**Background**
A student team enters a yearly vertical-flight contest. It needs a wingless electric multirotor drone with a streamlined, bright yellow fuselage and wheels. The drone takes off straight up, carries a package outside under its belly and lands on hard ground. The team builds two a year.

**Goals**
- Carry 0.91 kg in a package up to 80 mm deep. The package and the flight battery stay put in a 5 g landing.
- Hover for at least 4 minutes with the package aboard.
- Give upward thrust of at least 1.5 times the loaded weight.
- Lift off and set down level, and keep the fuselage level in forward flight.
- Survive a level touchdown at 2 m/s, loaded.
- Send the ground a forward or a downward picture, one at a time.
- Let one person change the flight battery without tools.

**Constraints**
- Loaded take-off mass: 6.5 kg at most.
- Size with propellers fitted: within 1.2 m by 1.2 m, and 0.6 m high, for transport.
- Propulsion runs at 22.2 V nominal, to suit the team's chargers.
- Contest rule: one hand-operated disconnect outside the aircraft cuts all propulsion, at least 152 mm from every propeller disc.
- Contest rule: flight control has its own battery. Only signals may cross between the two supplies.
- Used outdoors in dry weather and sunlight.
- A prototype workshop makes the parts and the team assembles them by hand. Two aircraft a year justify no moulds or dies.

## Design

**What the loads come to**

I expect about 4.2 kg empty. Counting every print as solid gives nearer 4.8 kg, so I size for 5.7 kg loaded, or 56 N, and look again at the 6.5 kg limit. A 5 g landing puts 5.7 × 9.81 × 5 / 4 = 70 N on each wheel, 45 N on the payload straps and 37 N on the battery's seat. Below, x runs aft and z is height above the ground, in millimetres.

**Level on the ground and level at speed**

A multirotor with upright rotors must drop its nose to fly forward. Four rotors fixed with a forward lean would cure that, but they would push the aircraft along the ground at lift-off. Tilting motors would do both jobs, at the price of servos and loaded pivots.

I use six fixed rotors. The middle pair leans 30° forward and idles on the ground, so the four corner rotors lift the aircraft level. The corner rotors are canted 15° inward. Their sideways pushes cancel, and the cant costs 3.4% of their lift. With all six at equal thrust, the forward part is 2 × sin 30° = 1.0 against 4 × cos 15° + 2 × cos 30° = 5.6 upward. The aircraft therefore hovers 10° nose-up and levels as it gains speed.

**Rotors that fit the transport space**

Each rotor is a 305 mm propeller on a 40 mm outrunner. At 9,000 rpm I count on 18 N, which gives 4 × 18 × cos 15° + 2 × 18 × cos 30° = 101 N upward. The middle motors stand 370 mm out and the corner ones 293 mm. Front and middle disc centres are then 322 mm apart, which leaves at least 17 mm between discs.

Loaded hover needs 6,700 rpm and 0.4 × (6,700/9,000)² = 0.22 N m, against a motor rating of 0.3 N m. Six motors deliver about 930 W at their shafts. At 85% efficiency that is 49 A, so 80% of a 5 Ah pack lasts 4.9 minutes. The controllers limit each motor to 21 A.

**Arms sized for stiffness**

Each spar is 6061-T6 tube, 15.875 mm across with a 0.9 mm wall. The middle spar is the worst case: 18 N × 340 mm at its dowel hole gives about 55 MPa on the net section, against 276 MPa yield. Beyond its clamp the tip bends 18 × 316³ / (3 × 69,000 × 1,190) = 2.3 mm. A 9.525 mm tube with the same wall would bend 12 mm and let the motors swing.

The middle pair shares one tube through the fuselage. Printed ASA yokes clamp the spars, and 3 mm steel dowels set the spars' angles. The frame bolts tighten on metal sleeves, so creep in the plastic doesn't slacken them. Square printed sleeves over the tubes give leads, plugs and the middle pair's speed controllers a flat seat.

**A frame inside, a skin outside**

A load-bearing laminate shell would need moulds, and the roof opening and arm notches would cut it where it works hardest. A box frame carries the loads instead. Floor and deck are 1.52 mm 7075-T6, 60 mm apart over their outer faces, with folded 1.21 mm 5052-H32 webs between them. The plates are flat and can be hard; the webs need an alloy that folds tightly.

The battery hatch removes most of the floor between the webs from x −146 to 100. Printed bulkheads at −174 and 170 keep the box square on either side of it. The front arms bolt under the floor, and the middle and rear arms above the deck.

The fuselage is five PA12 shells with 1.2 mm walls, printed in nylon powder and painted. Powder supports the double curves while they build. Most other plastic pieces are filament-printed ASA, which stands sunlight; the loaded ones are mostly laid so that the main load runs along the layers. At two aircraft a year nothing repays tooling.

**Legs that are their own springs**

Separate shock struts would add joints. I bend one 7075-T6 strip, 19 × 4.76 mm, into both legs of each pair. In the 5 g landing, 70 N × 201 mm over a section modulus of 72 mm³ gives about 196 MPa at the mounting block's edge, against 503 MPa yield.

I estimate yield at 157 N a wheel after 55 mm of travel. That stores about ½ × 157 × 0.055 = 4.3 J a leg, 17 J in all. Touchdown at 2 m/s brings 11.4 J, plus 3.1 J from the weight sinking 55 mm. 6061-T6 would hold about 30% as much and fail. Hard 7075 cracks in tight bends, so the inside radius is 38 mm, eight thicknesses, and the strip lies so that every bend crosses the grain.

**Payload and battery**

The payload hangs from two straps whose eyes go round 7 mm wide bars at the floor's edge. The legs pass on 10 g in a 2 m/s touchdown, so I size the mountings for that: 90 N for the payload and 74 N for the battery. Each bar then takes about 22 N and 50 MPa. Hook-and-loop usually holds about 7 N per cm² in shear; the payload's straps, lapped 50 mm, ask for 2.3 and the battery's, lapped 36 mm, for 2.9. The straps centre at x −8, within 2 mm of the midpoint of the corner rotors, so the package hardly shifts the trim. The belly stands 157 mm up, which leaves about 100 mm with the legs at full travel.

The battery straps to a cradle under the deck. The rear strap takes 41 N of the 74 N, 16 mm beyond the cradle's legs. Two rails, each 12 mm wide and 3 mm thick, bear that at 41 × 16 / 36 = 18 MPa; 8 mm wide ones would reach 27 MPa, close to the 30 MPa or so that I count on from printed ASA. The belly tray is only a cover, held by a tongue and one thumb screw.

**Two supplies and one stop**

Current runs from the battery through a keyed 150 A connector, a 125 A fuse and the pull plug to the power board, in 8 AWG wire. The plug stands on a mast above the roof, about 230 mm from the nearest disc. Pulling it opens the positive lead to all six drives.

A separate two-cell 1.3 Ah pack holds 9.6 Wh for a 9.5 W control load, enough for about 50 minutes if the converter loses 15%. Each arm has a four-pole plug at its root. Except at the fuse and the mast, the main leads and the front arms' leads run under the deck; those to the middle and rear arms run above it. Openings that leads pass through in floor and deck are edged with rubber. Motors, propellers, controllers, batteries, radios and cameras are bought.

**Building and servicing it**

1. Build each arm on the bench, then clamp the arms in their yokes as pairs.
2. Join the webs, blocks and bulkheads. Add floor, deck, formers and landing gear.
3. Bolt on the middle pair, the avionics cage, then the front and rear pairs. Lay the leads.
4. Fit the battery, tray and straps, then the shells, propellers and, last, the pull plug.

Every shell comes off with the arms in place.

**Check against the brief**

- Payload: 0.91 kg and 80 mm depth met. The 5 g hold is met on the sums above for the straps' bars and the cradle's rails, which are sized for 10 g; straps and battery cradle to be tested.
- Hover: 4.9 minutes estimated at 5.7 kg; to be tested. At 6.5 kg the current rises to 49 × (6.5/5.7)¹·⁵ = 60 A and the time falls to 4.0 minutes, so the stronger motors must keep the mass well below that, or the battery must grow.
- Thrust: 1.8 times the loaded weight with six rotors, if the bench confirms 18 N each. Missed at level lift-off, where four rotors give 70 N, or 1.24 times. At 6.5 kg that falls to 1.09. The corner motors must give way to stronger ones that, for 6.5 kg and with propellers no larger, lift at least 1.5 × 64 / (4 × cos 15°) = 24.8 N each and are rated for a hover on four rotors; what they cost in mass, current and hover time is to be worked out.
- Level lift-off: to be tested. The geometry gives it, but at the thin thrust margin above, and each corner motor then turns out 0.4 × 14.5/18 = 0.32 N m, over its 0.3 N m rating, so this phase must be short. Level forward flight: to be tested; with all six rotors at equal thrust it holds at one speed only. At others the flight controller must match the middle pair's thrust to the drag; that control is to be worked out.
- Touchdown at 2 m/s: to be drop-tested. The legs stay below yield on the estimate, but they peak at about 142 N a wheel, or 10 g. The payload's and battery's mountings are sized for that; before release the payload's straps are to be tested at 90 N, and the battery's straps and cradle at 74 N. At 6.5 kg the touchdown brings 13 + 3.5 = 16.5 J of the legs' 17 J, too close for an estimate: the strip must then be wider, and the mountings' loads worked out again.
- Pictures: met, the flight controller switches between two cameras.
- Battery change without tools: met, the straps, thumb screw and connector all open by hand.
- Mass: met as drawn, 5.1 to 5.7 kg loaded against 6.5 kg; not shown with the stronger motors and their wiring, for which 0.8 kg is left.
- Size: met, about 0.96 m long, 1.05 m wide and under 0.5 m high.
- 22.2 V supply, disconnect and separate supplies: met; the plug is about 230 mm from the nearest disc, against 152 mm.
- Dry weather and sunlight: ASA and painted nylon suit both. The battery bay's heat in the sun is to be measured; the tray needs vents if it passes the cells' limit.

The weak spots are the thin lift-off margin and the frame's twist across the hatch. I estimate 0.15° per N m, so one rear rotor at full thrust (17.4 N × 0.293 m + 4.5 N × 0.086 m = 5.5 N m) twists it about 0.8°, or 1.1° at the 24.8 N that the corner motors must reach; this is to be measured. Six motors at their limit draw 126 A, just over the fuse's rating, so full thrust is for seconds only. A fuse that blows in the air drops the aircraft, and the four stronger corner motors alone will draw about 4 × 21 × (24.8/18)¹·⁵ = 136 A. The fuse, connectors and leads must therefore be rated for the total of the controllers' new limits, and each corner arm's plug, now 30 A, for its own motor's 34 A.

**Open points**

The model that follows doesn't have these changes yet:

- Corner motors: they hold up its release.
- Fuse, connectors and leads: they follow from the corner motors, and the release waits for them as well.

design.py (build123d, millimetres) builds the pieces and their assembly, and ends with product, the parts list, where each made piece names the folder of its shop programs. Its other words: bodies: what moves as one, the first standing still; joins: how the copies of a body hold; joints: a tree, each at 0 in the pose drawn; holds_by: the pair that keeps a setting, or hand, or load; stops: copies that meet at the end of a range; rolls: how it runs on the floor; cables: drawn only; order: each copy with the way it comes from, and how far; show: about six seconds of the product at work; comes_out: pulls right out; along: threaded on before the wire is fixed; carries: the load of its use; yearly: how many are made in a year; spec: the ratings, loads, sizes and flows of such a product; drives: what moves each axis; tools: tool points with their payload; balances: it walks, flies, swims or balances. Part 1 of 3:

FILE: design.py
"""Six-rotor contest aircraft: a printed fuselage on a sheet box frame, three staggered pairs of arms, four wheels.

The nose points to -x and the aircraft's left is -y. Each side carries an orange front arm, a blue middle arm and an
orange rear arm; neighbouring rotors turn opposite ways.
"""
from functools import cache
from math import atan2, cos, hypot, pi, radians, sin, tan

from build123d import *


# Fuselage
half_beam, fullness = 66, 3.2
hull_height = 111
sill_z = 164  # lower edge of the shells
skin = 1.2
seam_gap = 0.4
seam_bow = 4  # the roof is this much thicker over a former
front_seam, middle_seam, rear_seam = -153, 10, 172
nose_length, nose_plan, nose_profile = 168, 2.4, 1.72
nose_tip, chin_depth, chin_droop = 10, 50, 3  # tip above the sill; the chin tucks under it, and the sill droops by degrees
tail_end, tail_half, tail_taper = 345, 7, 1.5
upsweep_x, upsweep_angle = 230, 43
tail_seam_z, stalk_rib = 230, (4, 10)
hatch_front, hatch_rear, hatch_half, hatch_sill = -134, 52, 45.5, 97.5
notch_front, notch_rear, notch_z = -19, 34, 220
vents = [(-115, 245, 20), (-80, 245, 20), (92, 183, 20), (147, 246, 12)]  # x, z, length
vent_height = 6
sill_notches, sill_notch = [-121, 138], (9, 16)
shell_screw_z, shell_screw_x = 178, 6.5
seam_strap = (38, 9, 1.5)
fin_front, fin_rear, fin_top, fin_thickness = 202, 368, 333, 3
fin_rake_front, fin_rake_rear = 10, 20
fin_tang = (206, 330, 7)  # from, to, depth

# Box frame
plate, lid_thickness = 1.52, 1.6
floor_z, frame_depth = 168, 60
bay = frame_depth - 2 * plate
deck_top = floor_z + frame_depth
deck_z = deck_top - plate
floor_edge = [(-290, 40), (-215, 57), (-168, 63), (186, 63), (228, 49), (228, 13), (313, 13)]
deck_edge = [(-205, 40), (-185, 50), (212, 50), (273, 35)]
battery_hatch = (-146, 100, 31.5)  # from, to, half width
floor_cable_x, board_cable_x = -229, 67
wide_way, narrow_way, way_corner = (26, 59), (28, 17), 5  # openings for leads
wide_way_x, narrow_ways = (-130, 58), [Pos(-73, 18.5), Pos(201, 0) * Rot(0, 0, 90)]
strip_wall, strip_lip, grommet = 1, 2, (7, 9, 12)  # bore, hole, flange
loom_tie_x, loom_half, driver_hole = 30, 29, 6.5
floor_windows = [(142, 160, -24, 24), (186, 222, -24, 24), (-164, -118, 37, 50), (-164, -118, -50, -37), (94, 160, 37, 50), (94, 160, -50, -37)]  # x from, x to, y from, y to
deck_windows = [(-52, -32, -24, 24), (104, 146, -14, 14), (216, 234, -24, 24), *[(*xs, *ys) for xs in ((-100, -76), (78, 116), (138, 190)) for ys in ((34, 45), (-45, -34))]]
web_y, web_thickness, web_setback = 34, 1.21, 3.5
tab_length, tab_reach, tab_radius = 14, 16, 1.21
floor_tabs, deck_tabs = [-226, -174, -88, 84, 170, 212], [-174, -131, -42, 49, 127, 200]
web_bays, web_bay, web_chord, web_strut, web_shoulder = 10, 43, 9.5, 5, -215
web_screw = 8  # from floor or deck
bulkhead_foot, bulkhead_post, bulkhead_strut = (12, 8), (9, 12), (4, 7)
spacer_d, spacer_y = 6.35, 44
former_width, former_band, former_rib, former_play = 22, 1.5, 7, 0.7
foot_inner, foot_height, foot_screw_y = 52, 15, 57
block_from, block_to, block_height, block_screws = -13, 21, 14, (-6, 12)

# Belly
tray_from, tray_to, tray_half, tray_depth, tray_wall = -156, 150, 53, 11, 1
tray_rim, tray_rib_y, eye_bay = 1.2, 36, 28
tongue_size, tongue_reach, tray_guides = (3, 48), 5.5, (-137, 60)
latch_x, latch_seat = 130, 5.5  # the thumb screw, and its seat under the floor
payload_x, payload_straps, payload_slot = -8, (-50, 50), (24, 3)
eye_x, eye_y, eye_size, eye_screw_x = -114, 58.7, (30, 8.5, 9), 10

# Arms
front_root, front_arm_z = -263, 156
rear_root, rear_arm_z = 250, 250
middle_arm_z = 240
# The middle rotors lean forward, so the aircraft hovers 10 degrees nose-up and flies level at speed. They idle while the wheels
# are on the ground: it lifts off and sets down level on the corner rotors, whose cants cancel.
sweep_angle, cant, lean = 14, 15, 30
corner_reach, middle_reach = 302, 370  # along the arm, to the motor
corner_rise, middle_rise = 31, 15  # of the motor seat above the spar
spar_d, spar_wall, spar_start = 15.875, 0.9, 4.5
spar_bore = 16.2
yoke_length, yoke_half, yoke_height, yoke_gap = 54, 16.5, 12, 0.6
yoke_bolt_side, yoke_bolts = 12, (16, spacer_y)
dowel_at, dowel_d, dowel_length = 30, 3, 20
cap_height, sleeve_d, sleeve_bore, squeeze = 9.5, 5, 3.2, 0.1
arm_size, arm_wall, arm_corner, arm_lip, arm_rib = 22, 1.2, 2, 0.8, 4
mount_size, mount_inner, mount_outer, spigot = 24, 27, 4, 6
mount_bolts, spar_short = (21, 9.5), 3  # inboard of the motor
pad_d, pad_height, pad_screw = 34, 6, 18
corner_ties, middle_ties = (95, 172, 248), (128, 250, 315)
tie_width, tie_thickness = 3.6, 1
esc_size, esc_drop, middle_esc_at = (13, 17, 34), 16, 165
esc_ties, tunnel_wall = (-6, 8), 3.6  # above the spar's axis
arm_plug_size, arm_plug_grip = (26, 21, 8.2), 19  # the airframe's half stands free of the tie

# Drives
cross_thickness, cross_arm, motor_pcd, motor_relief = 2.66, 9, 25, 10
motor_d, motor_height, motor_base = 40, 34, 5.5
stator_d, stator_from, stator_height, slots, poles, air_gap = 34, 10.5, 15, 12, 14, 0.3
shaft_d, bearing_d, bearing_width, bearing_z = 5, 11, 5, (1.5, 22)
prop_seat_z, prop_hub, prop_bore, shaft_top = 37, (18, 9), 6, 59.5
prop_d, prop_pitch = 305, 114  # 12 x 4.5 inch
blade_rows = [(4, 11, 5), (20, 17, 4.2), (42, 25, 3.2), (70, 28, 2.6), (100, 25, 2), (128, 19, 1.4), (145, 13, 1), (prop_d / 2, 6, 0.7)]  # radius, chord, thickness
spinner_d, spinner_height, spinner_skirt, spinner_tip = 14, 24, 5, 2
spinner_recess, spinner_thread, spinner_drill, tommy_z, tommy_d = (12, 6.5), 13.5, 15.2, 19, 2
blade_angles = (-42, -15, 120, 20, 25, 36)

# Landing gear
gear_x, track_half, wheel_d, tyre_width = (-174, 170), 240, 45, 20
bow_top, bow_width, bow_thickness = 156, 19, 4.76
bow_radius, bow_slope, knee_z = 38, 31, 50  # hard 7075 takes wide bends, and the knee ends above the axle's washer
toe, toe_width, toe_corner, axle_hole = 9.5, 14, 6, 4.2
gear_block, gear_bolt_y = (26, 78), 19
hub_width, hub_seat, hub_flange, hub_rim, hub_boss, hub_bore = 24, 22, 25, 2, 12, 6
bush_d, bush_bore, bush_length = 5.9, 4.1, 24.4

# Mast and avionics cage
tower_half, tower_post, tower_wall = 44, 9, 2
base_from, base_to, base_top, base_roof = -114, -62, 286, 3
mast_x, mast_y, rod_d, rod_wall, rod_foot, rod_top = -102, 33, 7.938, 0.9, 260, 414
base_bolt_z = 272
bridge_z, bridge_size, socket_y, socket_screw_y = 380, (15, 82, 13), 6, 16
cap_d, cap_from, cap_to = 12, 405, 437
pull_plug_size, pull_plug_pitch, pull_contact, socket_screw_sink = (11, 22, 18), 11, (7, 10), 2  # AS150: 7 mm contacts
fuse_at, fuse_size, fuse_stud_y, riser_y = (-77, -17), (22, 52, 14), 15, 28  # MIDI fuse: M5 studs 30 apart
fuse_screw_y = 8
cage_from, cage_to, cage_z, cage_top, cage_shelf = -58, 42, 255, 298, 2
controller_x, controller_size, isolator_height = -14, (58, 42, 16), 6
cage_windows, cage_window = (-26, 0, 26), 12.5
switch_hole, switch_z = (19.2, 12.9), 280  # rocker switch, in the right wall
xt30_size, xt30_reach, xt30_z = (10.2, 5.2, 12), 6, 287
port_pitch, port_rows, port_depth, port_plug = 6.5, (4.5, 11.5), 4, (5.5, 3.6, 7)

# Boards and supplies
board_thickness, standoff = 1.6, 10
power_board_x, power_board, power_board_holes = 100, (80, 64), 45
main_pad_y, arm_pad_y, end_pad_x, side_pad_x, side_pad_y = 10, (19, 26), 35, (-8, 0), 27
sense_plug = (8, 0)
regulator_at, regulator_board, regulator_holes = (-88, -11), (46, 38), (38, 30)
regulator_pads = (-8, -4, 0, 4, 8)  # cell plus, cell minus, cell voltage, ground, 5 V
battery_x, battery_size, battery_straps = -55, (150, 50, 52), (-114, -8)
cradle_legs, cradle_leg_y, cradle_leg_d, cradle_height, cradle_thickness, cradle_rail = (-98, -24), 29, 8, 14, 3, 12
strap_width, strap_thickness = 20, 1
inlet_x, inlet_z = 96, 187
qs8_size, qs8_pitch, qs8_contact, qs8_nose = (14, 27), 13, 8, (11, 24, 12)  # QS8: 8 mm contacts
inlet_length, inlet_flange, inlet_screw_y, socket_length = 26, (34, 3), 12.5, 24
holder_wall, holder_foot = 8, (14, 7)
telemetry_at, receiver_at, ident_at = (-173, 17), (-172, -25), (168, -17)
pack_x, pack_size, pack_strap_x = 91, (62, 31, 15), 100

# Sensors and antennas
post_x, post_z, post_size, antenna_y = -202, 272, (13, 24, 20), 6
sma_d, sma_length = 6.35, 11
puck_x, puck_z, puck_d, puck_height = 191, 357, 46, 11
stalk_d, stalk_wall, stalk_foot, stalk_way = 9.525, 0.9, 264, 7.5  # a signal plug passes through
camera_x, camera_z, camera_size = -264, 114, 19
ranger_x, ranger_screw_y = -201, 14
box_x, box_size, box_wall, hanger_size, hanger_screw = 300, (32, 45, 37), 2, (22, 35), 7.5
video_at, video_size, video_screws = (-203, -46), (28, 28, 7), ((-9, 2), (3, 2))
leg_antenna_at = 102  # down the leg

# Holes
m3_clear, m4_clear, insert_hole, m3_head = 3.4, 4.5, 4, 6.2
m4_insert_hole, clinch_hole = 5, 4.2
tap_depth, drill_depth = 9, 11.5
washer_m4, washer_m6, locknut_m6 = 0.8, 1.6, 7

SIDES = (1, -1)
UP, DOWN = (0, 0, 1), (0, 0, -1)
ON = (Align.CENTER, Align.CENTER, Align.MIN)
UNDER = (Align.CENTER, Align.CENTER, Align.MAX)
OUT = (Align.MIN, Align.CENTER, Align.CENTER)
FLIP = Rot(180, 0, 0)


def at(x, y, z, out=UP):
    """A place whose z axis points along out."""
    return Plane((x, y, z), z_dir=out).location


def both(points):
    """Points of one side, and their mirror images."""
    return [(x, s * y) for x, y in points for s in SIDES]


def corners(x, y):
    return both([(x, y), (-x, y)])


def within(frames, places):
    return [frame * place for frame in frames for place in places]


def moved(places, z):
    return within(places, [Pos(0, 0, z)])


def sink(places, d, depth):
    """Flat-bottomed holes, each down its place's z axis."""
    with Locations(*places):
        Cylinder(d / 2, depth, align=UNDER, mode=Mode.SUBTRACT)


def drilled(places, d, depth):
    """Blind holes that end in the point of a 118 degree drill."""
    sink(places, d, depth)
    with Locations(*within(places, [Pos(0, 0, -depth) * FLIP])):
        Cone(d / 2, 0, d / 2 / tan(radians(59)), align=ON, mode=Mode.SUBTRACT)


def swept(angle, along, aside):
    """A point in plan, given along and beside an arm that is swept by angle."""
    a = radians(angle)
    return along * sin(a) + aside * cos(a), along * cos(a) - aside * sin(a)


def yoke_holes(angle, along):
    return both([swept(angle, along, s * yoke_bolt_side) for s in SIDES])


# ---------------------------------------------------------------- where things stand
hull = Pos(0, 0, sill_z)
roof_z = sill_z + hull_height
floor_top = floor_z + plate
web_inside = web_y - web_thickness / 2
cap_face = cap_height + plate  # top of the plate that the screws bear on

# Yokes: +z points from the frame to the cap.
front_yoke, middle_yoke, rear_yoke = Pos(front_root, 0, front_arm_z) * Rot(0, 180, 0), Pos(0, 0, middle_arm_z), Pos(rear_root, 0, rear_arm_z)
vee_yokes = [front_yoke, rear_yoke]
riser_height = rear_arm_z - yoke_height - deck_top
web_blocks = [front_yoke * Pos(0, 0, -yoke_height - plate), rear_yoke * Pos(0, 0, -yoke_height - riser_height - plate)]
frame_bolts, clamp_bolts = yoke_holes(sweep_angle, yoke_bolts[0]), yoke_holes(sweep_angle, yoke_bolts[1])
cap_bosses = both([swept(sweep_angle, dowel_at, yoke_bolt_side)])
vee_yoke_inserts = [at(x, y, -yoke_gap / 2) for x, y in clamp_bolts]
middle_yoke_inserts = [at(x, y, -yoke_gap / 2) for x, y in yoke_holes(0, yoke_bolts[0])]
cap_inserts = [at(x, y, cap_height) for x, y in cap_bosses]
dowel_z = 1 - yoke_height
dowels = [place * Pos(x, y, dowel_z) for place, angle in ((front_yoke, sweep_angle), (rear_yoke, sweep_angle), (middle_yoke, 0)) for x, y in both([swept(angle, dowel_at, 0)])]
sleeve_length = yoke_height + cap_height - squeeze
block_side_inserts = [at(x, s * web_inside, -web_screw, (0, s, 0)) for x in block_screws for s in SIDES]
block_inserts = [at(x, y, 0) for x, y in frame_bolts] + block_side_inserts

# Arms: +x runs out along the spar. Front right, front left, rear right, rear left; middle right, middle left.
corner_arms = [Pos(x, 0, z) * Rot(0, 0, s * (90 - way * sweep_angle)) for x, z, way in ((front_root, front_arm_z, -1), (rear_root, rear_arm_z, 1)) for s in SIDES]
middle_arms = [middle_yoke * Rot(0, -lean, 0) * Rot(0, 0, s * 90) for s in SIDES]  # the right one mirrors the left
corner_seat = Pos(corner_reach, 0, corner_rise) * Rot(0, -cant, 0)
middle_seat = Pos(middle_reach, 0, middle_rise)
corner_seats, middle_seats = within(corner_arms, [corner_seat]), within(middle_arms, [middle_seat])
seats = corner_seats + middle_seats
motors = moved(corner_seats + [seat * Rot(0, 0, s * 90) for seat, s in zip(middle_seats, SIDES)], cross_thickness)
rotors = [motor * Rot(0, 0, angle) for motor, angle in zip(motors, blade_angles)]
rotor_names = ["front right", "front left", "rear right", "rear left", "middle right", "middle left"]
rotor_hands = [1, -1, 1, -1, -1, 1]  # 1: anticlockwise from above
pad_inserts = [at(x, y, 0) for x, y in corners(pad_screw, pad_screw)]
motor_holes = [Rot(0, 0, 45 + 90 * k) * Pos(motor_pcd / 2, 0, 0) for k in range(4)]
arm_reaches = [(arm, corner_reach) for arm in corner_arms] + [(arm, middle_reach) for arm in middle_arms]
mount_screws = [arm * at(reach - x, mount_size / 2, 0, (0, 1, 0)) for arm, reach in arm_reaches for x in mount_bolts]
mount_nuts = within(mount_screws, [Pos(0, 0, -mount_size) * FLIP])
lane_sides = [arm * Rot(s * 90, 0, 0) for arm, s in zip(middle_arms, SIDES)]  # the middle arms carry their leads in front
first_ties = within(corner_arms, [Pos(corner_ties[0], 0, 0)]) + within(lane_sides, [Pos(middle_ties[0], 0, 0)])
ties = within(corner_arms, [Pos(x, 0, 0) for x in corner_ties[1:]]) + within(lane_sides, [Pos(x, 0, 0) for x in middle_ties[1:]])
arm_plug_z = -(arm_size + arm_plug_size[2]) / 2
arm_plugs = within(first_ties, [Pos(-arm_plug_grip, 0, arm_plug_z)])
corner_esc_ties = within(corner_arms, [Pos(corner_reach + mount_outer, 0, z) * Rot(0, 90, 0) for z in esc_ties])
middle_esc_ties = within(lane_sides, [Pos(middle_esc_at + esc_size[2] / 2, 0, 0)])
escs = within(corner_arms, [Pos(corner_reach + mount_outer, 0, -esc_drop)]) + within(lane_sides, [Pos(middle_esc_at, 0, -arm_size / 2) * Rot(0, 90, 0)])

# Frame
spacers = yoke_holes(0, spacer_y)
short_sleeves = within([front_yoke], [Pos(x, y, -yoke_height) for x, y in frame_bolts]) + [Pos(x, y, deck_top) for x, y in spacers]
long_sleeves = [Pos(rear_root + x, y, deck_top) for x, y in frame_bolts]
floor_tab_holes, deck_tab_holes = (both([(x, spacer_y) for x in xs]) for xs in (floor_tabs, deck_tabs))
webs = [Pos(0, s * web_y, floor_top) * Rot(90, 0, 0) for s in SIDES]
clinch_nuts = {name: [at(x, s * spacer_y, floor_top + web_thickness) for x in floor_tabs] + [at(x, s * spacer_y, deck_z - web_thickness, DOWN) for x in deck_tabs]
               for name, s in zip(("Right web-1", "Left web-1"), SIDES)}
bulkheads, bulkhead_holes = [Pos(x, 0, floor_top) for x in gear_x], [(x, 0) for x in gear_x]
bulkhead_side_inserts = [at(0, s * web_inside, web_screw, (0, s, 0)) for s in SIDES]
bulkhead_inserts = [at(0, 0, 0, DOWN), at(0, 0, bay), *bulkhead_side_inserts]
formers = [Pos(front_seam, 0, sill_z), Pos(rear_seam, 0, sill_z)]
lugs = [Pos(middle_seam, 0, sill_z) * Rot(0, 0, a) for a in (0, 180)]
foot_face = half_beam - skin - 0.1
lug_inserts = [at(0, foot_screw_y, floor_top - sill_z, DOWN)] + [at(s * shell_screw_x, foot_face, shell_screw_z - sill_z, (0, 1, 0)) for s in SIDES]
former_inserts = within([Location(), Rot(0, 0, 180)], lug_inserts)
foot_holes = both([(x, foot_screw_y) for x in (front_seam, middle_seam, rear_seam)])
eyes = [Pos(eye_x, s * eye_y, floor_z) for s in SIDES]
eye_inserts = [at(s * eye_screw_x, 0, 0) for s in SIDES]
tray_z = floor_z - tray_depth
payload_slots = both([(payload_x + x, tray_half + payload_slot[1] / 2) for x in payload_straps])

# Landing gear
bow_middle = bow_top - bow_thickness / 2
leg_y = track_half - bush_length / 2 - washer_m4 - bow_thickness / 2
bow_flat = leg_y - (bow_middle - knee_z) / tan(radians(bow_slope))
axle_drop = bow_middle - wheel_d / 2
bows = [Pos(x, 0, bow_middle) for x in gear_x]
wheels = [at(x, s * track_half, wheel_d / 2, (0, s, 0)) for x in gear_x for s in SIDES]
taper_from = bow_flat + bow_radius / 2  # the legs taper between their bends
taper_to = leg_y - bow_radius
gear_blocks = [Pos(x, 0, floor_z) for x in gear_x]
gear_bolts = both([(x, gear_bolt_y) for x in gear_x])
leg_antenna = bows[0] * Pos(0, -bow_flat, 0) * Rot(bow_slope, 0, 0) * Pos(0, -leg_antenna_at, bow_thickness / 2)

# Deck
post_y = tower_half - tower_post / 2
base_posts = both([(base_from + tower_post / 2, post_y), (base_to - tower_post / 2, post_y)])
cage_posts = both([(cage_from + tower_post / 2, post_y), (cage_to - tower_post / 2, post_y)])
base_inserts = [at(x, y, 0, DOWN) for x, y in base_posts]
power_posts = [(power_board_x + x, y) for x, y in corners(power_board_holes / 2, power_board_holes / 2)]
regulator_posts = [(regulator_at[0] + x, regulator_at[1] + y) for x, y in corners(regulator_holes[0] / 2, regulator_holes[1] / 2)]
board_posts = power_posts + regulator_posts
board_z = deck_top + standoff
board_top = board_z + board_thickness
main_pads = [(board_cable_x - power_board_x, s * main_pad_y) for s in (-1, 1)]  # plus, minus
arm_pads = [[(x, s * y) for y in arm_pad_y] for x in (-end_pad_x, end_pad_x) for s in SIDES] + [[(x, s * side_pad_y) for x in side_pad_x] for s in SIDES]
fuse_holes = [(fuse_at[0], fuse_at[1] + s * fuse_screw_y) for s in SIDES]
shelf_top = cage_z + cage_shelf
controller_z = shelf_top + isolator_height
isolators = [Pos(controller_x + x, y, shelf_top) for x, y in corners(controller_size[0] / 2 - 7, controller_size[1] / 2 - 7)]
cage_middle = (cage_from + cage_to) / 2
switch = Pos(cage_middle, tower_half, switch_z) * Rot(-90, 0, 0)
xt30_y = tower_half + 1 + xt30_size[1] / 2
xt30 = Plane((cage_to, xt30_y, xt30_z), x_dir=UP, z_dir=(1, 0, 0)).location
bridge = Pos(mast_x, 0, bridge_z)
bridge_bolt_z = bridge_z + bridge_size[2] / 2
rod_screws = [at(mast_x + bridge_size[0] / 2, s * mast_y, z, (1, 0, 0)) for z in (base_bolt_z, bridge_bolt_z) for s in SIDES]
rod_nuts = within(rod_screws, [Pos(0, 0, -bridge_size[0]) * FLIP])
plug_place = bridge * Pos(0, socket_y, 0)

# The flight controller's sockets: the end (1 is aft), the column and the row of each
port_table = {
    **{f"{pair} {side}": (1, s * column, row) for pair, column, row in (("front", 2, 0), ("rear", 1, 0), ("middle", 2, 1)) for side, s in zip(("right", "left"), SIDES)},
    "current": (1, 0, 0), "position": (1, 0, 1), "ident": (1, -1, 1), "down camera": (1, 1, 1),
    "supply": (-1, -1, 0), "cell voltage": (-1, -2, 0), "receiver": (-1, -2, 1), "range": (-1, -1, 1), "video": (-1, 0, 0), "pilot camera": (-1, 0, 1), "telemetry": (-1, 2, 1),
}
controller = Pos(controller_x, 0, controller_z)
ports = {name: Plane((end * (controller_size[0] / 2 - port_depth), column * port_pitch, port_rows[row]), x_dir=(0, end, 0), z_dir=(end, 0, 0)).location for name, (end, column, row) in port_table.items()}

# Battery bay
battery_z = deck_z - cradle_height - battery_size[2]
cradle_holes = both([(x, cradle_leg_y) for x in cradle_legs])
cradle_inserts = [at(x, y, 0) for x, y in cradle_holes]
inlet = Plane((inlet_x, 0, inlet_z), x_dir=(0, -1, 0), z_dir=(-1, 0, 0)).location
holder_x = inlet_x + inlet_length
holder_holes = both([(latch_x, inlet_screw_y)])
holder_inserts = [at(x, y, 0, DOWN) for x, y in holder_holes] + [at(holder_x, s * inlet_screw_y, inlet_z - floor_top, (-1, 0, 0)) for s in SIDES]
latch_insert = at(latch_x, 0, 0, DOWN)

# Hung under the fuselage
cap_under = front_arm_z - cap_face
video_holes = [(video_at[0] + x, video_at[1] + y) for x, y in video_screws]
bracket_thickness = 4
hanger = Pos(box_x, 0, floor_z)
hanger_holes = [(s * hanger_screw, s * hanger_screw) for s in SIDES]
hanger_inserts = [at(x, y, 0) for x, y in hanger_holes] + [at(x, y, -hanger_size[1], DOWN) for x, y in hanger_holes]
box = hanger * Pos(0, 0, -hanger_size[1])
box_screws = [at(box_size[0] / 2, s * 12, -box_size[2] / 2, (1, 0, 0)) for s in SIDES]
camera_screws = [at(camera_x, s * (camera_size / 2 + bracket_thickness), camera_z, (0, s, 0)) for s in SIDES]
cover_boss = 4


def shell_screws(*xs):
    """Places of the screws on both flanks, about the sill line."""
    return [at(x, s * half_beam, shell_screw_z - sill_z, (0, s, 0)) for x in xs for s in SIDES]


# ---------------------------------------------------------------- fuselage
def arch(x, half, height, base=0, depth=0):
    """The fuselage's section at x: upright flanks under a full, round roof; flat below, or round if it has a depth."""
    turns = [pi * k / 16 for k in range(17)]
    reach = [(abs(cos(t)) ** fullness + abs(sin(t)) ** fullness) ** (-1 / fullness) for t in turns]

    def curve(rise):
        points = [Vector(x, half * r * cos(t), base + rise * r * sin(t)) for r, t in zip(reach, turns)]
        return Edge.make_spline(points, [Vector(0, 0, s * rise * pi / 16) for s in SIDES], parameters=list(range(17)), scale=False)

    return Wire([curve(height), curve(-depth) if depth else Edge.make_line((x, -half, base), (x, half, base))])


def room(x, wall, drop=0):
    """The section inside a wall, open at the sill; drop lowers its roof."""
    return Face(arch(x, half_beam - wall, hull_height - wall - drop + 1, -1))


@cache
def nose_body(wall):
    """The nose's outside, or with a wall the room in it."""
    sections = []
    for k in range(17):
        u = sin(0.985 * pi / 2 * k / 16)
        plan, profile = ((1 - u**n) ** (1 / n) for n in (nose_plan, nose_profile))
        sections.append(arch(front_seam + wall - nose_length * u, (half_beam - wall) * plan, (hull_height - wall - nose_tip * u) * profile, nose_tip * u, (chin_depth - wall) * plan))
    return Solid.make_loft(sections)


@cache
def tail_body(wall):
    """The tail's outside, or with a wall the room in it: it narrows in plan, and its belly sweeps up."""
    start, end, straight = rear_seam - wall, tail_end - wall, rear_seam + former_width / 2
    xs = [start + (end - start) * k / 14 for k in range(15)]
    halves = [half_beam - (half_beam - tail_half) * (max(x - straight, 0) / (tail_end - straight)) ** tail_taper for x in xs]
    a = radians(upsweep_angle)
    with BuildPart() as body:
        add(Solid.make_loft([arch(x, half - wall, hull_height - 2 * wall, wall) for x, half in zip(xs, halves)]))
        split(bisect_by=Plane((upsweep_x, 0, 0), z_dir=(-sin(a), 0, cos(a))).offset(wall))
    return body.part


def yoke_plan(angle, margin=0):
    """A yoke seen from above: a band that follows both spars."""
    half, length = yoke_half + margin, yoke_length + margin
    ends = [swept(angle, length, s * half) for s in SIDES]
    waist = [(s * half / cos(radians(angle)), 0) for s in SIDES] if angle else []
    with BuildSketch() as plan:
        Polygon(*waist[:1], *ends, *waist[1:], *[(x, -y) for x, y in ends[::-1]], align=None)
        fillet(plan.vertices(), 3)
    return plan.sketch


def make_nose_shell():
    with BuildPart() as nose:
        add(nose_body(0))
        with Locations((post_x, 0, post_z - sill_z)):  # level seat for the antenna post
            Box(post_size[0] + 2, post_size[1] + 2, 12, align=UNDER)
        add(nose_body(skin), mode=Mode.SUBTRACT)
        split(bisect_by=Plane.YZ.offset(front_seam - seam_gap / 2), keep=Keep.BOTTOM)
        split(bisect_by=Plane(Pos(front_seam, 0, -0.2) * Rot(0, -chin_droop, 0)))
        extrude(Pos(0, 0, -sill_z) * front_yoke * yoke_plan(sweep_angle, 0.5), yoke_height + 0.5, both=True, mode=Mode.SUBTRACT)
        sink(moved(shell_screws(front_seam - shell_screw_x), 1), m3_clear, 4)
    return nose.part


def middle_shell(start, end, bow_from, bow_to):
    """A length of the straight fuselage, with its share of the roof hatch, the arm notches and the vents. A bow under the roof ties its flanks."""
    with BuildPart() as bow:
        extrude(room(bow_from, skin / 2), bow_to - bow_from, dir=(1, 0, 0))
        extrude(room(bow_from, skin, seam_bow), bow_to - bow_from, dir=(1, 0, 0), mode=Mode.SUBTRACT)
        split(bisect_by=Plane.XY.offset(0.6 * hull_height))
    with BuildPart() as shell:
        extrude(Face(arch(start + seam_gap / 2, half_beam, hull_height)), end - start - seam_gap, dir=(1, 0, 0))
        extrude(room(start, skin), end - start, dir=(1, 0, 0), mode=Mode.SUBTRACT)
        add(bow.part)
        for rise in (-2, hull_height):  # the hatch flares, so that its edges stand square to the skin
            with BuildSketch(Plane.XY.offset(hatch_sill + rise)):
                with Locations(((hatch_front + hatch_rear) / 2, 0)):
                    RectangleRounded(hatch_rear - hatch_front, 2 * (hatch_half + rise), 8)
        loft(ruled=True, mode=Mode.SUBTRACT)
        with BuildSketch(Plane.XZ):
            with Locations(((notch_front + notch_rear) / 2, notch_z - sill_z)):
                RectangleRounded(notch_rear - notch_front, hull_height, 10, align=(Align.CENTER, Align.MIN))
            for x, z, length in vents:
                with Locations((x, z - sill_z)):
                    SlotOverall(length, vent_height)
            with Locations(*[(x, 0) for x in sill_notches]):
                RectangleRounded(sill_notch[0], 2 * sill_notch[1], 3)
        extrude(amount=half_beam + 1, both=True, mode=Mode.SUBTRACT)
        sink(moved(shell_screws(start + shell_screw_x, end - shell_screw_x), 1), m3_clear, 4)
    return shell.part


def make_front_shell():
    return middle_shell(front_seam, middle_seam, front_seam + seam_gap / 2, hatch_front - 0.5)


def make_rear_shell():
    with BuildPart() as shell:
        add(middle_shell(middle_seam, rear_seam, rear_seam - former_width / 2, rear_seam - seam_gap / 2))
        with BuildSketch(Plane.XY.offset(hull_height)):  # slots for the control battery's strap
            with Locations(*both([(pack_strap_x, (pack_size[1] + strap_thickness) / 2)])):
                RectangleRounded(strap_width / 2 + 0.6, 3, 0.5)
        extrude(amount=5, both=True, mode=Mode.SUBTRACT)
    return shell.part


@cache
def tail_skin():
    with BuildPart() as tail:
        add(tail_body(0))
        add(tail_body(skin), mode=Mode.SUBTRACT)
        split(bisect_by=Plane.YZ.offset(rear_seam + seam_gap / 2))
    return tail.part


def make_tail_shell():
    """Ends under the rear arms, so that it slides off with them in place."""
    with BuildPart() as tail:
        add(tail_skin())
        split(bisect_by=Plane.XY.offset(tail_seam_z - seam_gap / 2 - sill_z), keep=Keep.BOTTOM)
        with Locations((upsweep_x + 10, 0, floor_z - 0.3 - sill_z)):  # for the floor's tongue and the camera's lead
            Box(24, 2 * floor_edge[-1][1] + 1, 8, align=ON, mode=Mode.SUBTRACT)
        with Locations((gear_x[1], 0, 0)):
            Box(gear_block[0] + 1, gear_block[1] + 1, 6, mode=Mode.SUBTRACT)
        screws = moved(shell_screws(rear_seam + shell_screw_x), 1)
        sink(screws, m3_clear, 4)
        sink(screws, m3_head, 1)
    return tail.part


def make_tail_cover():
    """The roof of the tail lifts off over the rear yoke."""
    cap_top = rear_arm_z + cap_face - sill_z
    with BuildPart() as ribs:  # brace the stalk's socket to both shoulders and to the keel
        with Locations((puck_x, 0, hull_height)):
            Box(stalk_rib[0], 2 * half_beam, stalk_rib[1], align=UNDER)
            Box(fin_tang[0] - puck_x, fin_thickness + 2, stalk_rib[1], align=(Align.MIN, Align.CENTER, Align.MAX))
        add(tail_body(skin / 2), mode=Mode.INTERSECT)
    with BuildPart() as cover:
        add(tail_skin())
        split(bisect_by=Plane.XY.offset(tail_seam_z + seam_gap / 2 - sill_z))
        add(ribs.part)
        with Locations(((fin_tang[0] + fin_tang[1]) / 2, 0, hull_height - skin / 2)):  # keel that takes the fin
            Box(fin_tang[1] - fin_tang[0] + 4, fin_thickness + 3.2, fin_tang[2] + 1, align=UNDER)
        with Locations(((fin_tang[0] + fin_tang[1]) / 2, 0, hull_height)):
            Box(fin_tang[1] - fin_tang[0] + 0.4, fin_thickness + 0.2, 2 * fin_tang[2], mode=Mode.SUBTRACT)
        extrude(Pos(rear_root, 0, cap_top) * yoke_plan(sweep_angle, 0.5), -cap_top, mode=Mode.SUBTRACT)  # the leads leave under the yoke
        bosses = [at(rear_root + x, y, cap_top) for x, y in cap_bosses]
        with Locations(*bosses):
            Cylinder(5, cover_boss, align=ON)
        sink(moved(bosses, cover_boss + 5), m3_head, 5)
        sink(moved(bosses, cover_boss), m3_clear, cover_boss)
        with Locations((puck_x, 0, stalk_foot - 2 - sill_z)):  # socket of the positioning stalk
            Cylinder(stalk_d / 2 + 2.2, 18, align=ON)
        sink([at(puck_x, 0, stalk_foot + 20 - sill_z)], stalk_d + 0.15, 20)
        sink([at(puck_x, 0, stalk_foot - sill_z)], stalk_way, 2)
    return cover.part


def make_fin():
    """Lies in its own xy plane, with y = 0 on the roof."""
    height = fin_top - roof_z
    with BuildPart() as fin:
        with BuildSketch() as blade:
            Polygon((fin_front, 0), (fin_rear - fin_rake_rear, 0), (fin_rear, height), (fin_front + fin_rake_front, height), align=None)
            fillet(blade.vertices().group_by(Axis.Y)[-1], 3)
            with Locations((fin_tang[0], 0)):
                Rectangle(fin_tang[1] - fin_tang[0], fin_tang[2], align=(Align.MIN, Align.MAX))
        extrude(amount=fin_thickness / 2, both=True)
    return fin.part


def make_seam_strap():
    with BuildPart() as strap:
        with BuildSketch():
            RectangleRounded(*seam_strap[:2], 2)
            with Locations((shell_screw_x, 0), (-shell_screw_x, 0)):
                Circle(m3_clear / 2, mode=Mode.SUBTRACT)
        extrude(amount=seam_strap[2])
    return strap.part


# ---------------------------------------------------------------- box frame
def outline(edge):
    return [(x, -y) for x, y in edge] + edge[::-1]


def windows(*spans):
    """Round-cornered openings, each given as x from, x to, y from, y to."""
    for x0, x1, y0, y1 in spans:
        with Locations(((x0 + x1) / 2, (y0 + y1) / 2)):
            RectangleRounded(x1 - x0, y1 - y0, 5, mode=Mode.SUBTRACT)


def cable_ways(places, size):
    with Locations(*places):
        RectangleRounded(*size, way_corner, mode=Mode.SUBTRACT)


def holes(points, d):
    with Locations(*points):
        Circle(d / 2, mode=Mode.SUBTRACT)


def make_floor():
    start, end, half = battery_hatch
    with BuildPart() as floor:
        with BuildSketch() as plan:
            Polygon(*outline(floor_edge), align=None)
            fillet(plan.vertices(), 4)
            windows((start, end, -half, half), *floor_windows)
            cable_ways([(floor_cable_x, 0)], wide_way)
            with Locations(*payload_slots):  # each leaves a bar at the edge, for an eye of the payload's straps
                SlotOverall(*payload_slot, mode=Mode.SUBTRACT)
            holes(spacers + floor_tab_holes + bulkhead_holes + foot_holes + holder_holes + video_holes + [(front_root - x, y) for x, y in frame_bolts], m3_clear)
            holes(both([(ranger_x, ranger_screw_y), (eye_x - eye_screw_x, eye_y), (eye_x + eye_screw_x, eye_y)]), m3_clear)
            holes([(box_x + x, y) for x, y in hanger_holes], m3_clear)
            holes([*gear_bolts, (latch_x, 0)], m4_clear)
            holes([(box_x, 0)], grommet[1])
            holes(base_posts, driver_hole)  # to the mast base's screws
        extrude(amount=plate)
    return floor.part


def make_deck():
    with BuildPart() as deck:
        with BuildSketch() as plan:
            Polygon(*outline(deck_edge), align=None)
            fillet(plan.vertices(), 4)
            windows(*deck_windows)
            cable_ways([(x, 0) for x in wide_way_x], wide_way)
            cable_ways(narrow_ways, narrow_way)
            with Locations(*both([(loom_tie_x, loom_half + tie_thickness / 2)])):
                SlotOverall(tie_width + 2, 2, mode=Mode.SUBTRACT)
            holes(spacers + deck_tab_holes + bulkhead_holes + base_posts + cage_posts + board_posts + cradle_holes + [(rear_root + x, y) for x, y in frame_bolts], m3_clear)
        extrude(amount=plate)
    return deck.part


def web_side(beyond=0):
    """A Warren truss with y = 0 on the floor; its tabs run past floor and deck by beyond."""
    front, rear = front_root - block_to, rear_root + block_to
    bottom, top, low, high = web_setback, bay - web_setback, web_chord, bay - web_chord
    with BuildSketch() as cells:
        for k in range(web_bays):
            x, (foot, tip) = gear_x[0] + (k - 1) * web_bay, ((low, high), (high, low))[k % 2]
            Polygon((x - web_bay + web_strut, foot), (x + web_bay - web_strut, foot), (x, tip - (tip - foot) / 20), align=None)
        fillet(cells.vertices(), 3)
    with BuildSketch() as side:
        Polygon((front, bottom), (floor_edge[4][0], bottom), (rear, bay - block_height - 2), (rear, top), (web_shoulder, top), (front, block_height + 4), align=None)
        with Locations(*[(x, (bottom - beyond) / 2) for x in floor_tabs], *[(x, (top + bay + beyond) / 2) for x in deck_tabs]):
            Rectangle(tab_length, web_setback + beyond)
        add(cells.sketch, mode=Mode.SUBTRACT)
        holes([(x, web_screw) for x in (*[front_root - x for x in block_screws], *gear_x)] + [(rear_root + x, bay - web_screw) for x in block_screws], m3_clear)
    return side.sketch


def make_left_web():
    """Lies in its own xy plane. Its tabs are bent outward and screwed to floor and deck, which closes the box in shear."""
    t = web_thickness
    with BuildPart() as web:
        with BuildSketch(Plane.YZ):
            with Locations((bay / 2, -t / 2)):
                RectangleRounded(bay, 2 * tab_reach, tab_radius + t, align=(Align.CENTER, Align.MIN))
            with Locations((bay / 2, t / 2)):
                RectangleRounded(bay - 2 * t, 2 * tab_reach, tab_radius, align=(Align.CENTER, Align.MIN), mode=Mode.SUBTRACT)
        extrude(amount=floor_edge[-1][0], both=True)
        extrude(Pos(0, 0, -t) * web_side(1), tab_reach + t, dir=UP, mode=Mode.INTERSECT)
        sink([at(x, 0, spacer_y - web_y, (0, -1, 0)) for x in floor_tabs] + [at(x, bay, spacer_y - web_y, (0, 1, 0)) for x in deck_tabs], clinch_hole, t)  # self-clinching nuts, M3
    return web.part


def make_right_web():
    with BuildPart() as web:
        add(mirror(make_left_web(), Plane.XY, mode=Mode.PRIVATE))
    return web.part


def make_bulkhead():
    """An A-frame over each gear bow, screwed to floor, deck and both webs: it keeps the box square, and holds the bow's locknuts. z = 0 is on the floor."""
    (width, foot), (post, post_height), (thickness, strut) = bulkhead_foot, bulkhead_post, bulkhead_strut
    with BuildPart() as frame:
        with BuildSketch(Plane.YZ.offset(-width / 2)):
            Polygon((-web_inside, foot), (strut - web_inside, foot), (0, bay - post), (web_inside - strut, foot), (web_inside, foot), (1, bay), (-1, bay), align=None)
        extrude(amount=thickness, dir=(1, 0, 0))
        Box(width, 2 * web_inside, foot, align=ON)
        with Locations(*both([(0, web_inside - post / 2)])):
            Box(width, post, post_height, align=ON)
        with Locations((0, 0, bay)):
            Box(width, post, post, align=UNDER)
        sink(bulkhead_inserts, insert_hole, 8)
        with BuildSketch():
            with Locations(*both([(0, gear_bolt_y)])):
                RegularPolygon(3.48, 6, major_radius=False)  # ISO 10511 M4, pressed in
        extrude(amount=5.2, mode=Mode.SUBTRACT)
        sink([at(0, s * gear_bolt_y, foot) for s in SIDES], m4_clear, foot)
    return frame.part


def pillar(length):
    """A round spacer, tapped M3 at both ends, or right through if it is short."""
    with BuildPart() as spacer:
        Cylinder(spacer_d / 2, length, align=ON)
        chamfer(spacer.edges().filter_by(GeomType.CIRCLE), 0.3)
        ends = [at(0, 0, length), at(0, 0, 0, DOWN)]
        sink(ends, 3, tap_depth)
        if length > 2 * drill_depth:
            drilled(ends, 2.5, drill_depth)
    return spacer.part


def make_spacer():
    return pillar(bay)


def make_cage_pillar():
    return pillar(cage_z - deck_top)


def make_board_pillar():
    return pillar(standoff)


def make_side_lug():
    """Stands on the floor's edge and takes the screws of two shells; built about the sill line."""
    with BuildPart() as lug:
        with Locations((0, foot_inner, floor_top - sill_z)):
            Box(former_width, foot_face - foot_inner, foot_height, align=(Align.CENTER, Align.MIN, Align.MIN))
        chamfer(lug.edges().filter_by(Axis.X).group_by(Axis.Z)[-1].sort_by(Axis.Y)[-1], 2, 0.5)
        sink(lug_inserts, insert_hole, 8)
    return lug.part


def make_former():
    """An arch under a seam: a band that backs both shells, a rib and two feet."""
    start, wall = -former_width / 2, half_beam - foot_face
    with BuildPart() as former:
        extrude(room(start, wall + former_play, seam_bow), former_width, dir=(1, 0, 0))
        extrude(room(start + 2, wall + former_play + former_band, seam_bow), former_width, dir=(1, 0, 0), mode=Mode.SUBTRACT)
        extrude(room(start, wall + former_rib, seam_bow), former_width, dir=(1, 0, 0), mode=Mode.SUBTRACT)
        split(bisect_by=Plane.XY.offset(floor_top - sill_z))
        with Locations(*[(0, s * (foot_inner + foot_face) / 2, floor_top - sill_z) for s in SIDES]):
            Box(former_width, foot_face - foot_inner, foot_height - 2, align=ON)
        sink(former_inserts, insert_hole, 8)
    return former.part


def bolt_frame(half, height):
    """A light frame round a vee yoke's four inner bolts, from z = 0 down."""
    with BuildPart() as frame:
        with BuildSketch():
            with Locations(((block_from + block_to) / 2, 0)):
                RectangleRounded(block_to - block_from, 2 * half, 3)
                RectangleRounded(14, 2 * half - 20, 4, mode=Mode.SUBTRACT)
        extrude(amount=-height)
    return frame.part


def make_web_block():
    """Ties the ends of both webs to a yoke's bolts."""
    with BuildPart() as block:
        add(bolt_frame(web_inside, block_height))
        sink(block_inserts, insert_hole, 9)
    return block.part


def make_riser():
    with BuildPart() as riser:
        add(bolt_frame(25, riser_height))
        sink([at(x, y, 0) for x, y in frame_bolts], sleeve_d + 0.2, riser_height)
    return riser.part


# ---------------------------------------------------------------- belly
def make_belly_tray():
    """The battery bay's cover, with no load on it: a tongue hooks over the hatch's front edge, and a thumb screw holds the rear. z = 0 is its underside."""
    length, middle = tray_to - tray_from, (tray_from + tray_to) / 2
    edge, side = battery_hatch[0] + strip_wall + 0.2, battery_hatch[2] - strip_wall - 0.3
    under, over = tray_depth - strip_wall - 0.5, tray_depth + plate + strip_wall  # the hatch's edge strip
    with BuildSketch() as plan:
        with Locations((middle, 0)):
            RectangleRounded(length, 2 * tray_half, 10)
        with Locations(*both([(eye_x, tray_half)])):  # open bays behind the safety wire's eyes
            RectangleRounded(eye_bay, 2 * (tray_half - tray_rib_y) - tray_rim, 4, mode=Mode.SUBTRACT)
    with BuildPart() as tray:
        extrude(plan.sketch, tray_depth, dir=UP)
        chamfer(tray.edges().group_by(Axis.Z)[0], 1)
        with BuildSketch(Plane.XY.offset(tray_wall)):
            add(plan.sketch)
            offset(amount=-tray_rim, kind=Kind.INTERSECTION)
        extrude(amount=tray_depth, mode=Mode.SUBTRACT)
        with Locations(*[(middle, s * tray_rib_y, tray_wall) for s in SIDES]):  # ribs that bear on the floor
            Box(length - 2, tray_rim, tray_depth - tray_wall, align=ON)
        with Locations(*[(x, 0, tray_wall) for x in (edge + tongue_size[0] / 2, latch_x)]):
            Box(tongue_size[0], 2 * tray_rib_y, under - tray_wall - 1, align=ON)
        with BuildSketch(Plane.XZ):  # tongue, with a ramp under its tip
            Polygon((edge, tray_wall), (edge + tongue_size[0], tray_wall), (edge + tongue_size[0], over + 3), (edge - tongue_reach, over + 3),
                    (edge - tongue_reach, over + 1), (edge - tongue_reach + 2, over), (edge, over), align=None)
        extrude(amount=tongue_size[1] / 2, both=True)
        for x, s in both([(x, 1) for x in tray_guides]):  # tapered guides find the hatch
            with BuildSketch(Plane.YZ.offset(x)):
                Polygon(*[(s * y, z) for y, z in ((tray_rib_y, tray_wall), (tray_rib_y, under), (side, under), (side, over), (side - 3.5, over + 5), (side - 4.5, over + 5), (side - 4.5, tray_wall))], align=None)
            extrude(amount=1.5, both=True)
        with Locations((latch_x, 0, 0)):
            Cylinder(7, tray_depth, align=ON)
        sink([at(latch_x, 0, tray_depth)], m4_clear, tray_depth)
        sink([at(latch_x, 0, 0, DOWN)], 8.6, tray_depth - latch_seat)
    return tray.part


def make_battery_cradle():
    """Hangs under the deck, with the leads passing over it. A strap round each rung draws the battery up against it; z = 0 is on the deck."""
    start, end, half = battery_straps[0] - strap_width / 2 - 1, battery_straps[1] + strap_width / 2 + 1, battery_size[1] / 2
    with BuildPart() as cradle:
        with BuildSketch(Plane.XY.offset(-cradle_height)):
            with Locations(((start + end) / 2, 0)):
                RectangleRounded(end - start, 2 * half, 1)
        extrude(amount=cradle_thickness)
        chamfer(cradle.edges().group_by(Axis.Z)[-1], 0.6)
        with BuildSketch(Plane.XY.offset(-cradle_height)):
            with Locations(*[(x, 0) for x in cradle_legs]):
                SlotCenterToCenter(2 * cradle_leg_y, cradle_leg_d, rotation=90)
        extrude(amount=cradle_thickness)
        with BuildSketch():
            with Locations((sum(cradle_legs) / 2, 0)):
                RectangleRounded(cradle_legs[1] - cradle_legs[0] - cradle_leg_d, 2 * (half - cradle_rail), 4)
            with Locations(*[(x, 0) for x in battery_straps]):
                RectangleRounded(strap_width / 2, 2 * (half - cradle_rail), 3)
        extrude(amount=-cradle_height, mode=Mode.SUBTRACT)
        with Locations(*cradle_holes):
            Cylinder(cradle_leg_d / 2, cradle_height, align=UNDER)
        sink(cradle_inserts, insert_hole, 8)
    return cradle.part


def make_inlet_holder():
    """Stands behind the hatch with the battery's plug on its face, and takes the tray's thumb screw; z = 0 is on the floor."""
    width, height = inlet_flange[0] + 2, inlet_z - floor_top
    with BuildPart() as holder:
        with Locations((holder_x, 0, 0)):
            Box(holder_wall, width, height + qs8_size[1] / 2, align=(Align.MIN, Align.CENTER, Align.MIN))
            chamfer(holder.edges().filter_by(Axis.X).group_by(Axis.Z)[-1], 7)
            Box(holder_foot[0], width, holder_foot[1], align=(Align.MIN, Align.CENTER, Align.MIN))
        with BuildSketch(Plane.YZ.offset(holder_x)):  # for both leads
            with Locations((0, holder_foot[1])):
                RectangleRounded(10, 2 * (height - holder_foot[1]), 2, align=(Align.CENTER, Align.MIN))
        extrude(amount=holder_wall, dir=(1, 0, 0), mode=Mode.SUBTRACT)
        sink(holder_inserts, insert_hole, holder_foot[1])
        sink([latch_insert], m4_insert_hole, holder_foot[1])
    return holder.part


def make_wire_eye():
    """For the payload's safety wire."""
    with BuildPart() as eye:
        Box(*eye_size, align=UNDER)
        chamfer(eye.edges().filter_by(Axis.Y).group_by(Axis.Z)[0], 2)
        sink([at(0, eye_size[1] / 2, -5, (0, 1, 0))], 4, eye_size[1])
        sink(eye_inserts, insert_hole, 7)
    return eye.part


# ---------------------------------------------------------------- arms
def clamp_half(angle, height, sleeves):
    """Half of a yoke, above the spars' axes or, with a negative height, below. The gap between the halves lets the screws squeeze the spars."""
    way = 1 if height > 0 else -1
    with BuildPart() as half:
        extrude(Pos(0, 0, way * yoke_gap / 2) * yoke_plan(angle), abs(height) - yoke_gap / 2, dir=(0, 0, way))
        chamfer(half.edges().group_by(Axis.Z)[-(way > 0)], 0.4)
        mouths = [at(x * yoke_length, y * yoke_length, 0, (x, y, 0)) for x, y in both([swept(angle, 1, 0)])]
        if angle:
            sink(mouths, spar_d, yoke_length - spar_start + 0.3)
        else:
            sink(mouths[:1], spar_d, 2 * yoke_length)
        sink([at(x, y, cap_height) for x, y in sleeves], sleeve_d + 0.2, cap_height + yoke_height)  # the bolt sleeves pilot riser, yoke and cap
        sink([at(x, y, cap_height) for x, y in both([swept(angle, dowel_at, 0)])], dowel_d + 0.1, cap_height - dowel_z)  # a steel dowel through each spar
    return half.part


def yoke(angle, sleeves, inserts):
    with BuildPart() as part:
        add(clamp_half(angle, -yoke_height, sleeves))
        sink(inserts, insert_hole, 9)
    return part.part


def yoke_cap(angle, sleeves, screws, inserts=()):
    with BuildPart() as part:
        add(clamp_half(angle, cap_height, sleeves))
        sink([at(x, y, cap_height) for x, y in screws], m3_clear, cap_height)
        if inserts:
            sink(inserts, insert_hole, 8)
    return part.part


def clamp_plate(angle, more=()):
    """Lies on a cap under all eight screw heads, and spreads their load over the plastic."""
    with BuildPart() as part:
        with BuildSketch():
            add(yoke_plan(angle))
            holes([*[point for along in yoke_bolts for point in yoke_holes(angle, along)], *more], m3_clear)
            with Locations((4 * bool(angle), 0)):
                RectangleRounded(13, 40, 4, mode=Mode.SUBTRACT)
            holes(both([swept(angle, spacer_y, 0)]), 11)
        extrude(amount=plate)
    return part.part


def make_vee_yoke():
    return yoke(sweep_angle, frame_bolts, vee_yoke_inserts)


def make_vee_cap():
    return yoke_cap(sweep_angle, frame_bolts, clamp_bolts, cap_inserts)


def make_vee_plate():
    return clamp_plate(sweep_angle, cap_bosses)


def make_middle_yoke():
    return yoke(0, spacers, middle_yoke_inserts)


def make_middle_cap():
    return yoke_cap(0, spacers, yoke_holes(0, yoke_bolts[0]))


def make_middle_plate():
    return clamp_plate(0)


def bolt_sleeve(length):
    """Takes a frame bolt's preload from the clamp plate to floor or deck, once the plastic is squeezed by a tenth."""
    with BuildPart() as sleeve:
        Cylinder(sleeve_d / 2, length, align=ON)
        chamfer(sleeve.edges().filter_by(GeomType.CIRCLE), 0.2)
        Hole(sleeve_bore / 2)
    return sleeve.part


def make_short_bolt_sleeve():
    return bolt_sleeve(sleeve_length)


def make_long_bolt_sleeve():
    return bolt_sleeve(sleeve_length + riser_height)


def tube(d, wall, start, end, cross_holes=()):
    """A sawn tube along x. Each cross hole is (x, its direction, diameter)."""
    with BuildPart() as part:
        with BuildSketch(Plane.YZ.offset(start)):
            Circle(d / 2)
            Circle(d / 2 - wall, mode=Mode.SUBTRACT)
        extrude(amount=end - start)
        for x, way, size in cross_holes:
            sink(moved([at(x, 0, 0, way)], d), size, 2 * d)
    return part.part


corner_spar = (spar_d, spar_wall, spar_start, corner_reach - spar_short, [(dowel_at, UP, dowel_d + 0.1)] + [(corner_reach - x, (0, 1, 0), 3.2) for x in mount_bolts])

middle_spar = (spar_d, spar_wall, spar_short - middle_reach, middle_reach - spar_short, [(s * dowel_at, UP, dowel_d + 0.1) for s in SIDES]
               + [(s * (middle_reach - x), (0, cos(radians(lean)), -sin(radians(lean))), 3.2) for s in SIDES for x in mount_bolts])
mast_rod = (rod_d, rod_wall, 0, rod_top - rod_foot, [(z - rod_foot, UP, 3.2) for z in (base_bolt_z, bridge_bolt_z)])
stalk = (stalk_d, stalk_wall, 0, puck_z - 2 - stalk_foot, [])


def make_corner_spar():
    return tube(*corner_spar)


def make_middle_spar():
    return tube(*middle_spar)


def arm_sleeve(reach, ribs):
    """A square channel over the spar: closed flanks, a truss on top, ribs with bores. Its outer end is keyed on the mount's spigot."""
    start, end, inner = yoke_length + 0.2, reach - mount_inner, arm_size - 2 * arm_wall
    stations = [start + 4, *ribs, end - spigot - 3]
    with BuildSketch() as truss:
        for x0, x1 in zip(stations, stations[1:]):
            count = int((x1 - x0 - 24) // 15)
            for k in range(count):
                x, way = (x0 + x1) / 2 + 15 * (k - (count - 1) / 2), (1, -1)[k % 2]
                Polygon((x - 11, -7 * way), (x + 11, -7 * way), (x, 7 * way), align=None)
        fillet(truss.vertices(), 1)
    with BuildPart() as sleeve:
        with BuildSketch(Plane.YZ.offset(start)) as section:
            Rectangle(arm_size, arm_size)
            fillet(section.vertices().group_by(Axis.Y)[-1], arm_corner)
            fillet(section.vertices().group_by(Axis.Y)[0], arm_lip)
        extrude(amount=end - start)
        with Locations((start, 0, -arm_wall)):
            Box(end - start, inner, arm_size, align=OUT, mode=Mode.SUBTRACT)
        with Locations(*[(x, 0, 0) for x in stations[1:]]):
            Box(arm_rib, inner, arm_size)
        with Locations((start, 0, 0)):
            Box(2 * arm_rib, inner, arm_size, align=OUT)
        sink([at(end, 0, 0, (1, 0, 0))], spar_bore, end)
        extrude(truss.sketch, arm_size, dir=UP, mode=Mode.SUBTRACT)
    return sleeve.part


def make_corner_arm():
    return arm_sleeve(corner_reach, corner_ties)


def make_middle_arm():
    return arm_sleeve(middle_reach, sorted([*middle_ties, middle_esc_at + esc_size[2] / 2]))


def motor_mount(rise, tilt, tunnels=()):
    """A socket, bonded and bolted on the spar's end, and a pylon that carries the motor's pad; z = 0 is the pad's face."""
    arm = (Pos(0, 0, rise) * Rot(0, -tilt, 0)).inverse()
    half, key = mount_size / 2, arm_size - 2 * arm_wall - 0.3
    with BuildPart() as mount:
        with BuildSketch(Plane(arm * Plane.XZ.location)):
            Polygon((-mount_inner, -half), (mount_outer, -half), (mount_outer, rise + 4), (-mount_inner + 12, rise + 4), (-mount_inner + 12, max(rise - 6, half)), (-mount_inner, half), align=None)
        extrude(amount=half, both=True)
        chamfer(mount.edges().filter_by(Axis(arm * Plane.YZ.location)).sort_by(Axis(arm))[:2], 2)
        split(bisect_by=Plane.XY, keep=Keep.BOTTOM)
        with BuildSketch():
            Circle(pad_d / 2)
            for angle in (45, -45):
                SlotCenterToCenter(2 * hypot(pad_screw, pad_screw), cross_arm + 1, rotation=angle)
        extrude(amount=-pad_height)
        with Locations(arm * Pos(-mount_inner - spigot, 0, 0)):
            Box(spigot, key, key, align=OUT)
        mouth = arm * at(-mount_inner - spigot, 0, 0, (-1, 0, 0))
        sink([mouth], spar_bore, mount_inner + spigot - spar_short + 0.3)
        with Locations(mouth):
            Cone(spar_bore / 2 - 0.1, spar_bore / 2 + 0.3, 0.4, align=UNDER, mode=Mode.SUBTRACT)
        sink([arm * at(-x, half, 0, (0, 1, 0)) for x in mount_bolts], m3_clear, mount_size)
        for z in tunnels:  # for the ties of the speed controller
            with Locations(arm * Pos(mount_outer - tunnel_wall, 0, z)):
                Box(tie_thickness + 0.6, mount_size, tie_width + 0.6, align=(Align.MAX, Align.CENTER, Align.CENTER), mode=Mode.SUBTRACT)
        sink(pad_inserts, insert_hole, pad_height)
        sink(motor_holes, 6.6, 2.2)  # room for the motor's screw heads
    return mount.part


def make_corner_mount():
    return motor_mount(corner_rise, cant, esc_ties)


def make_middle_mount():
    return motor_mount(middle_rise, 0)


def make_motor_cross():
    """Motor face: four M3 on a 25 mm circle round a 10 mm relief."""
    with BuildPart() as cross:
        with BuildSketch():
            Circle(motor_pcd / 2 + 1)
            for angle in (45, -45):
                SlotCenterToCenter(2 * hypot(pad_screw, pad_screw), cross_arm + 1, rotation=angle)
            holes(motor_holes + corners(pad_screw, pad_screw), m3_clear)
            holes([(0, 0)], motor_relief)
        extrude(amount=cross_thickness)
    return cross.part


spinner_profile = [(spinner_d / 2, spinner_skirt), (spinner_tip / 2, spinner_height)]
spinner_radius = 36


def make_spinner_nut():
    """M6. It covers the propeller's locknut."""
    with BuildPart() as nut:
        with BuildSketch(Plane.XZ):
            with BuildLine():
                Polyline(spinner_profile[1], (0, spinner_height), (0, 0), (spinner_d / 2, 0), spinner_profile[0])
                RadiusArc(*spinner_profile, -spinner_radius)
            make_face()
        revolve(axis=Axis.Z)
        drilled([at(0, 0, 0, DOWN)], 5, spinner_drill)
        sink([at(0, 0, 0, DOWN)], prop_bore, spinner_thread)
        sink([at(0, 0, 0, DOWN)], *spinner_recess)
        sink([at(spinner_d / 2, 0, tommy_z, (1, 0, 0))], tommy_d, spinner_d)
    return nut.part


# ---------------------------------------------------------------- landing gear
def make_gear_bow():
    """One sprung strip is both legs of a pair, each tapered toward its wheel; z = 0 is the middle of its flat top."""
    knee = knee_z - bow_middle
    path = [(-leg_y, -axle_drop - toe), (-leg_y, knee), (-bow_flat, 0), (bow_flat, 0), (leg_y, knee), (leg_y, -axle_drop - toe)]
    with BuildPart() as bow:
        with BuildLine(Plane.YZ) as middle:
            FilletPolyline(*path, radius=bow_radius + bow_thickness / 2)
        with BuildSketch(Plane.XY.offset(-axle_drop - toe)):
            with Locations((0, -leg_y)):
                Rectangle(bow_width, bow_thickness)
        sweep(path=middle.wire())
        with BuildSketch():
            Polygon(*[(s * width / 2, s * y) for s in SIDES for y, width in ((-track_half, toe_width), (-taper_to, toe_width), (-taper_from, bow_width),
                                                                            (taper_from, bow_width), (taper_to, toe_width), (track_half, toe_width))], align=None)
        extrude(amount=bow_top, both=True, mode=Mode.INTERSECT)
        fillet(bow.edges().filter_by(Axis.Y).group_by(Axis.Z)[0], toe_corner)
        sink([at(0, s * gear_bolt_y, bow_thickness) for s in SIDES], m4_clear, 2 * bow_thickness)
        sink([at(0, s * (leg_y + bow_thickness), -axle_drop, (0, s, 0)) for s in SIDES], axle_hole, 2 * bow_thickness)
    return bow.part


def make_gear_block():
    """Between floor and bow, with a channel that keeps the bow square; two bolts pass through all three. z = 0 is on the floor."""
    height = floor_z - bow_top
    with BuildPart() as block:
        with BuildSketch():
            RectangleRounded(*gear_block, 3)
            RectangleRounded(16, 24, 4, mode=Mode.SUBTRACT)
            with Locations(*both([(0, 29)])):
                RectangleRounded(14, 9, 3, mode=Mode.SUBTRACT)
            holes(both([(0, gear_bolt_y)]), m4_clear)
        extrude(amount=-height - 2)
        with Locations((0, 0, -height)):
            Box(bow_width + 0.5, gear_block[1], 2, align=UNDER, mode=Mode.SUBTRACT)
    return block.part


hub_profile = [(hub_boss / 2, hub_width / 2), (hub_boss / 2 + 2, tyre_width / 2), (hub_flange / 2, tyre_width / 2), (hub_flange / 2, tyre_width / 2 - hub_rim), (hub_seat / 2, tyre_width / 2 - hub_rim)]


def make_wheel_hub():
    with BuildPart() as hub:
        with BuildSketch(Plane.XZ):
            Polygon((hub_bore / 2, -hub_width / 2), *[(r, -z) for r, z in hub_profile], *hub_profile[::-1], (hub_bore / 2, hub_width / 2), align=None)
        revolve(axis=Axis.Z)
    return hub.part


def make_axle_bush():
    with BuildPart() as bush:
        Cylinder(bush_d / 2, bush_length)
        chamfer(bush.edges().filter_by(GeomType.CIRCLE), 0.3)
        Hole(bush_bore / 2)
    return bush.part
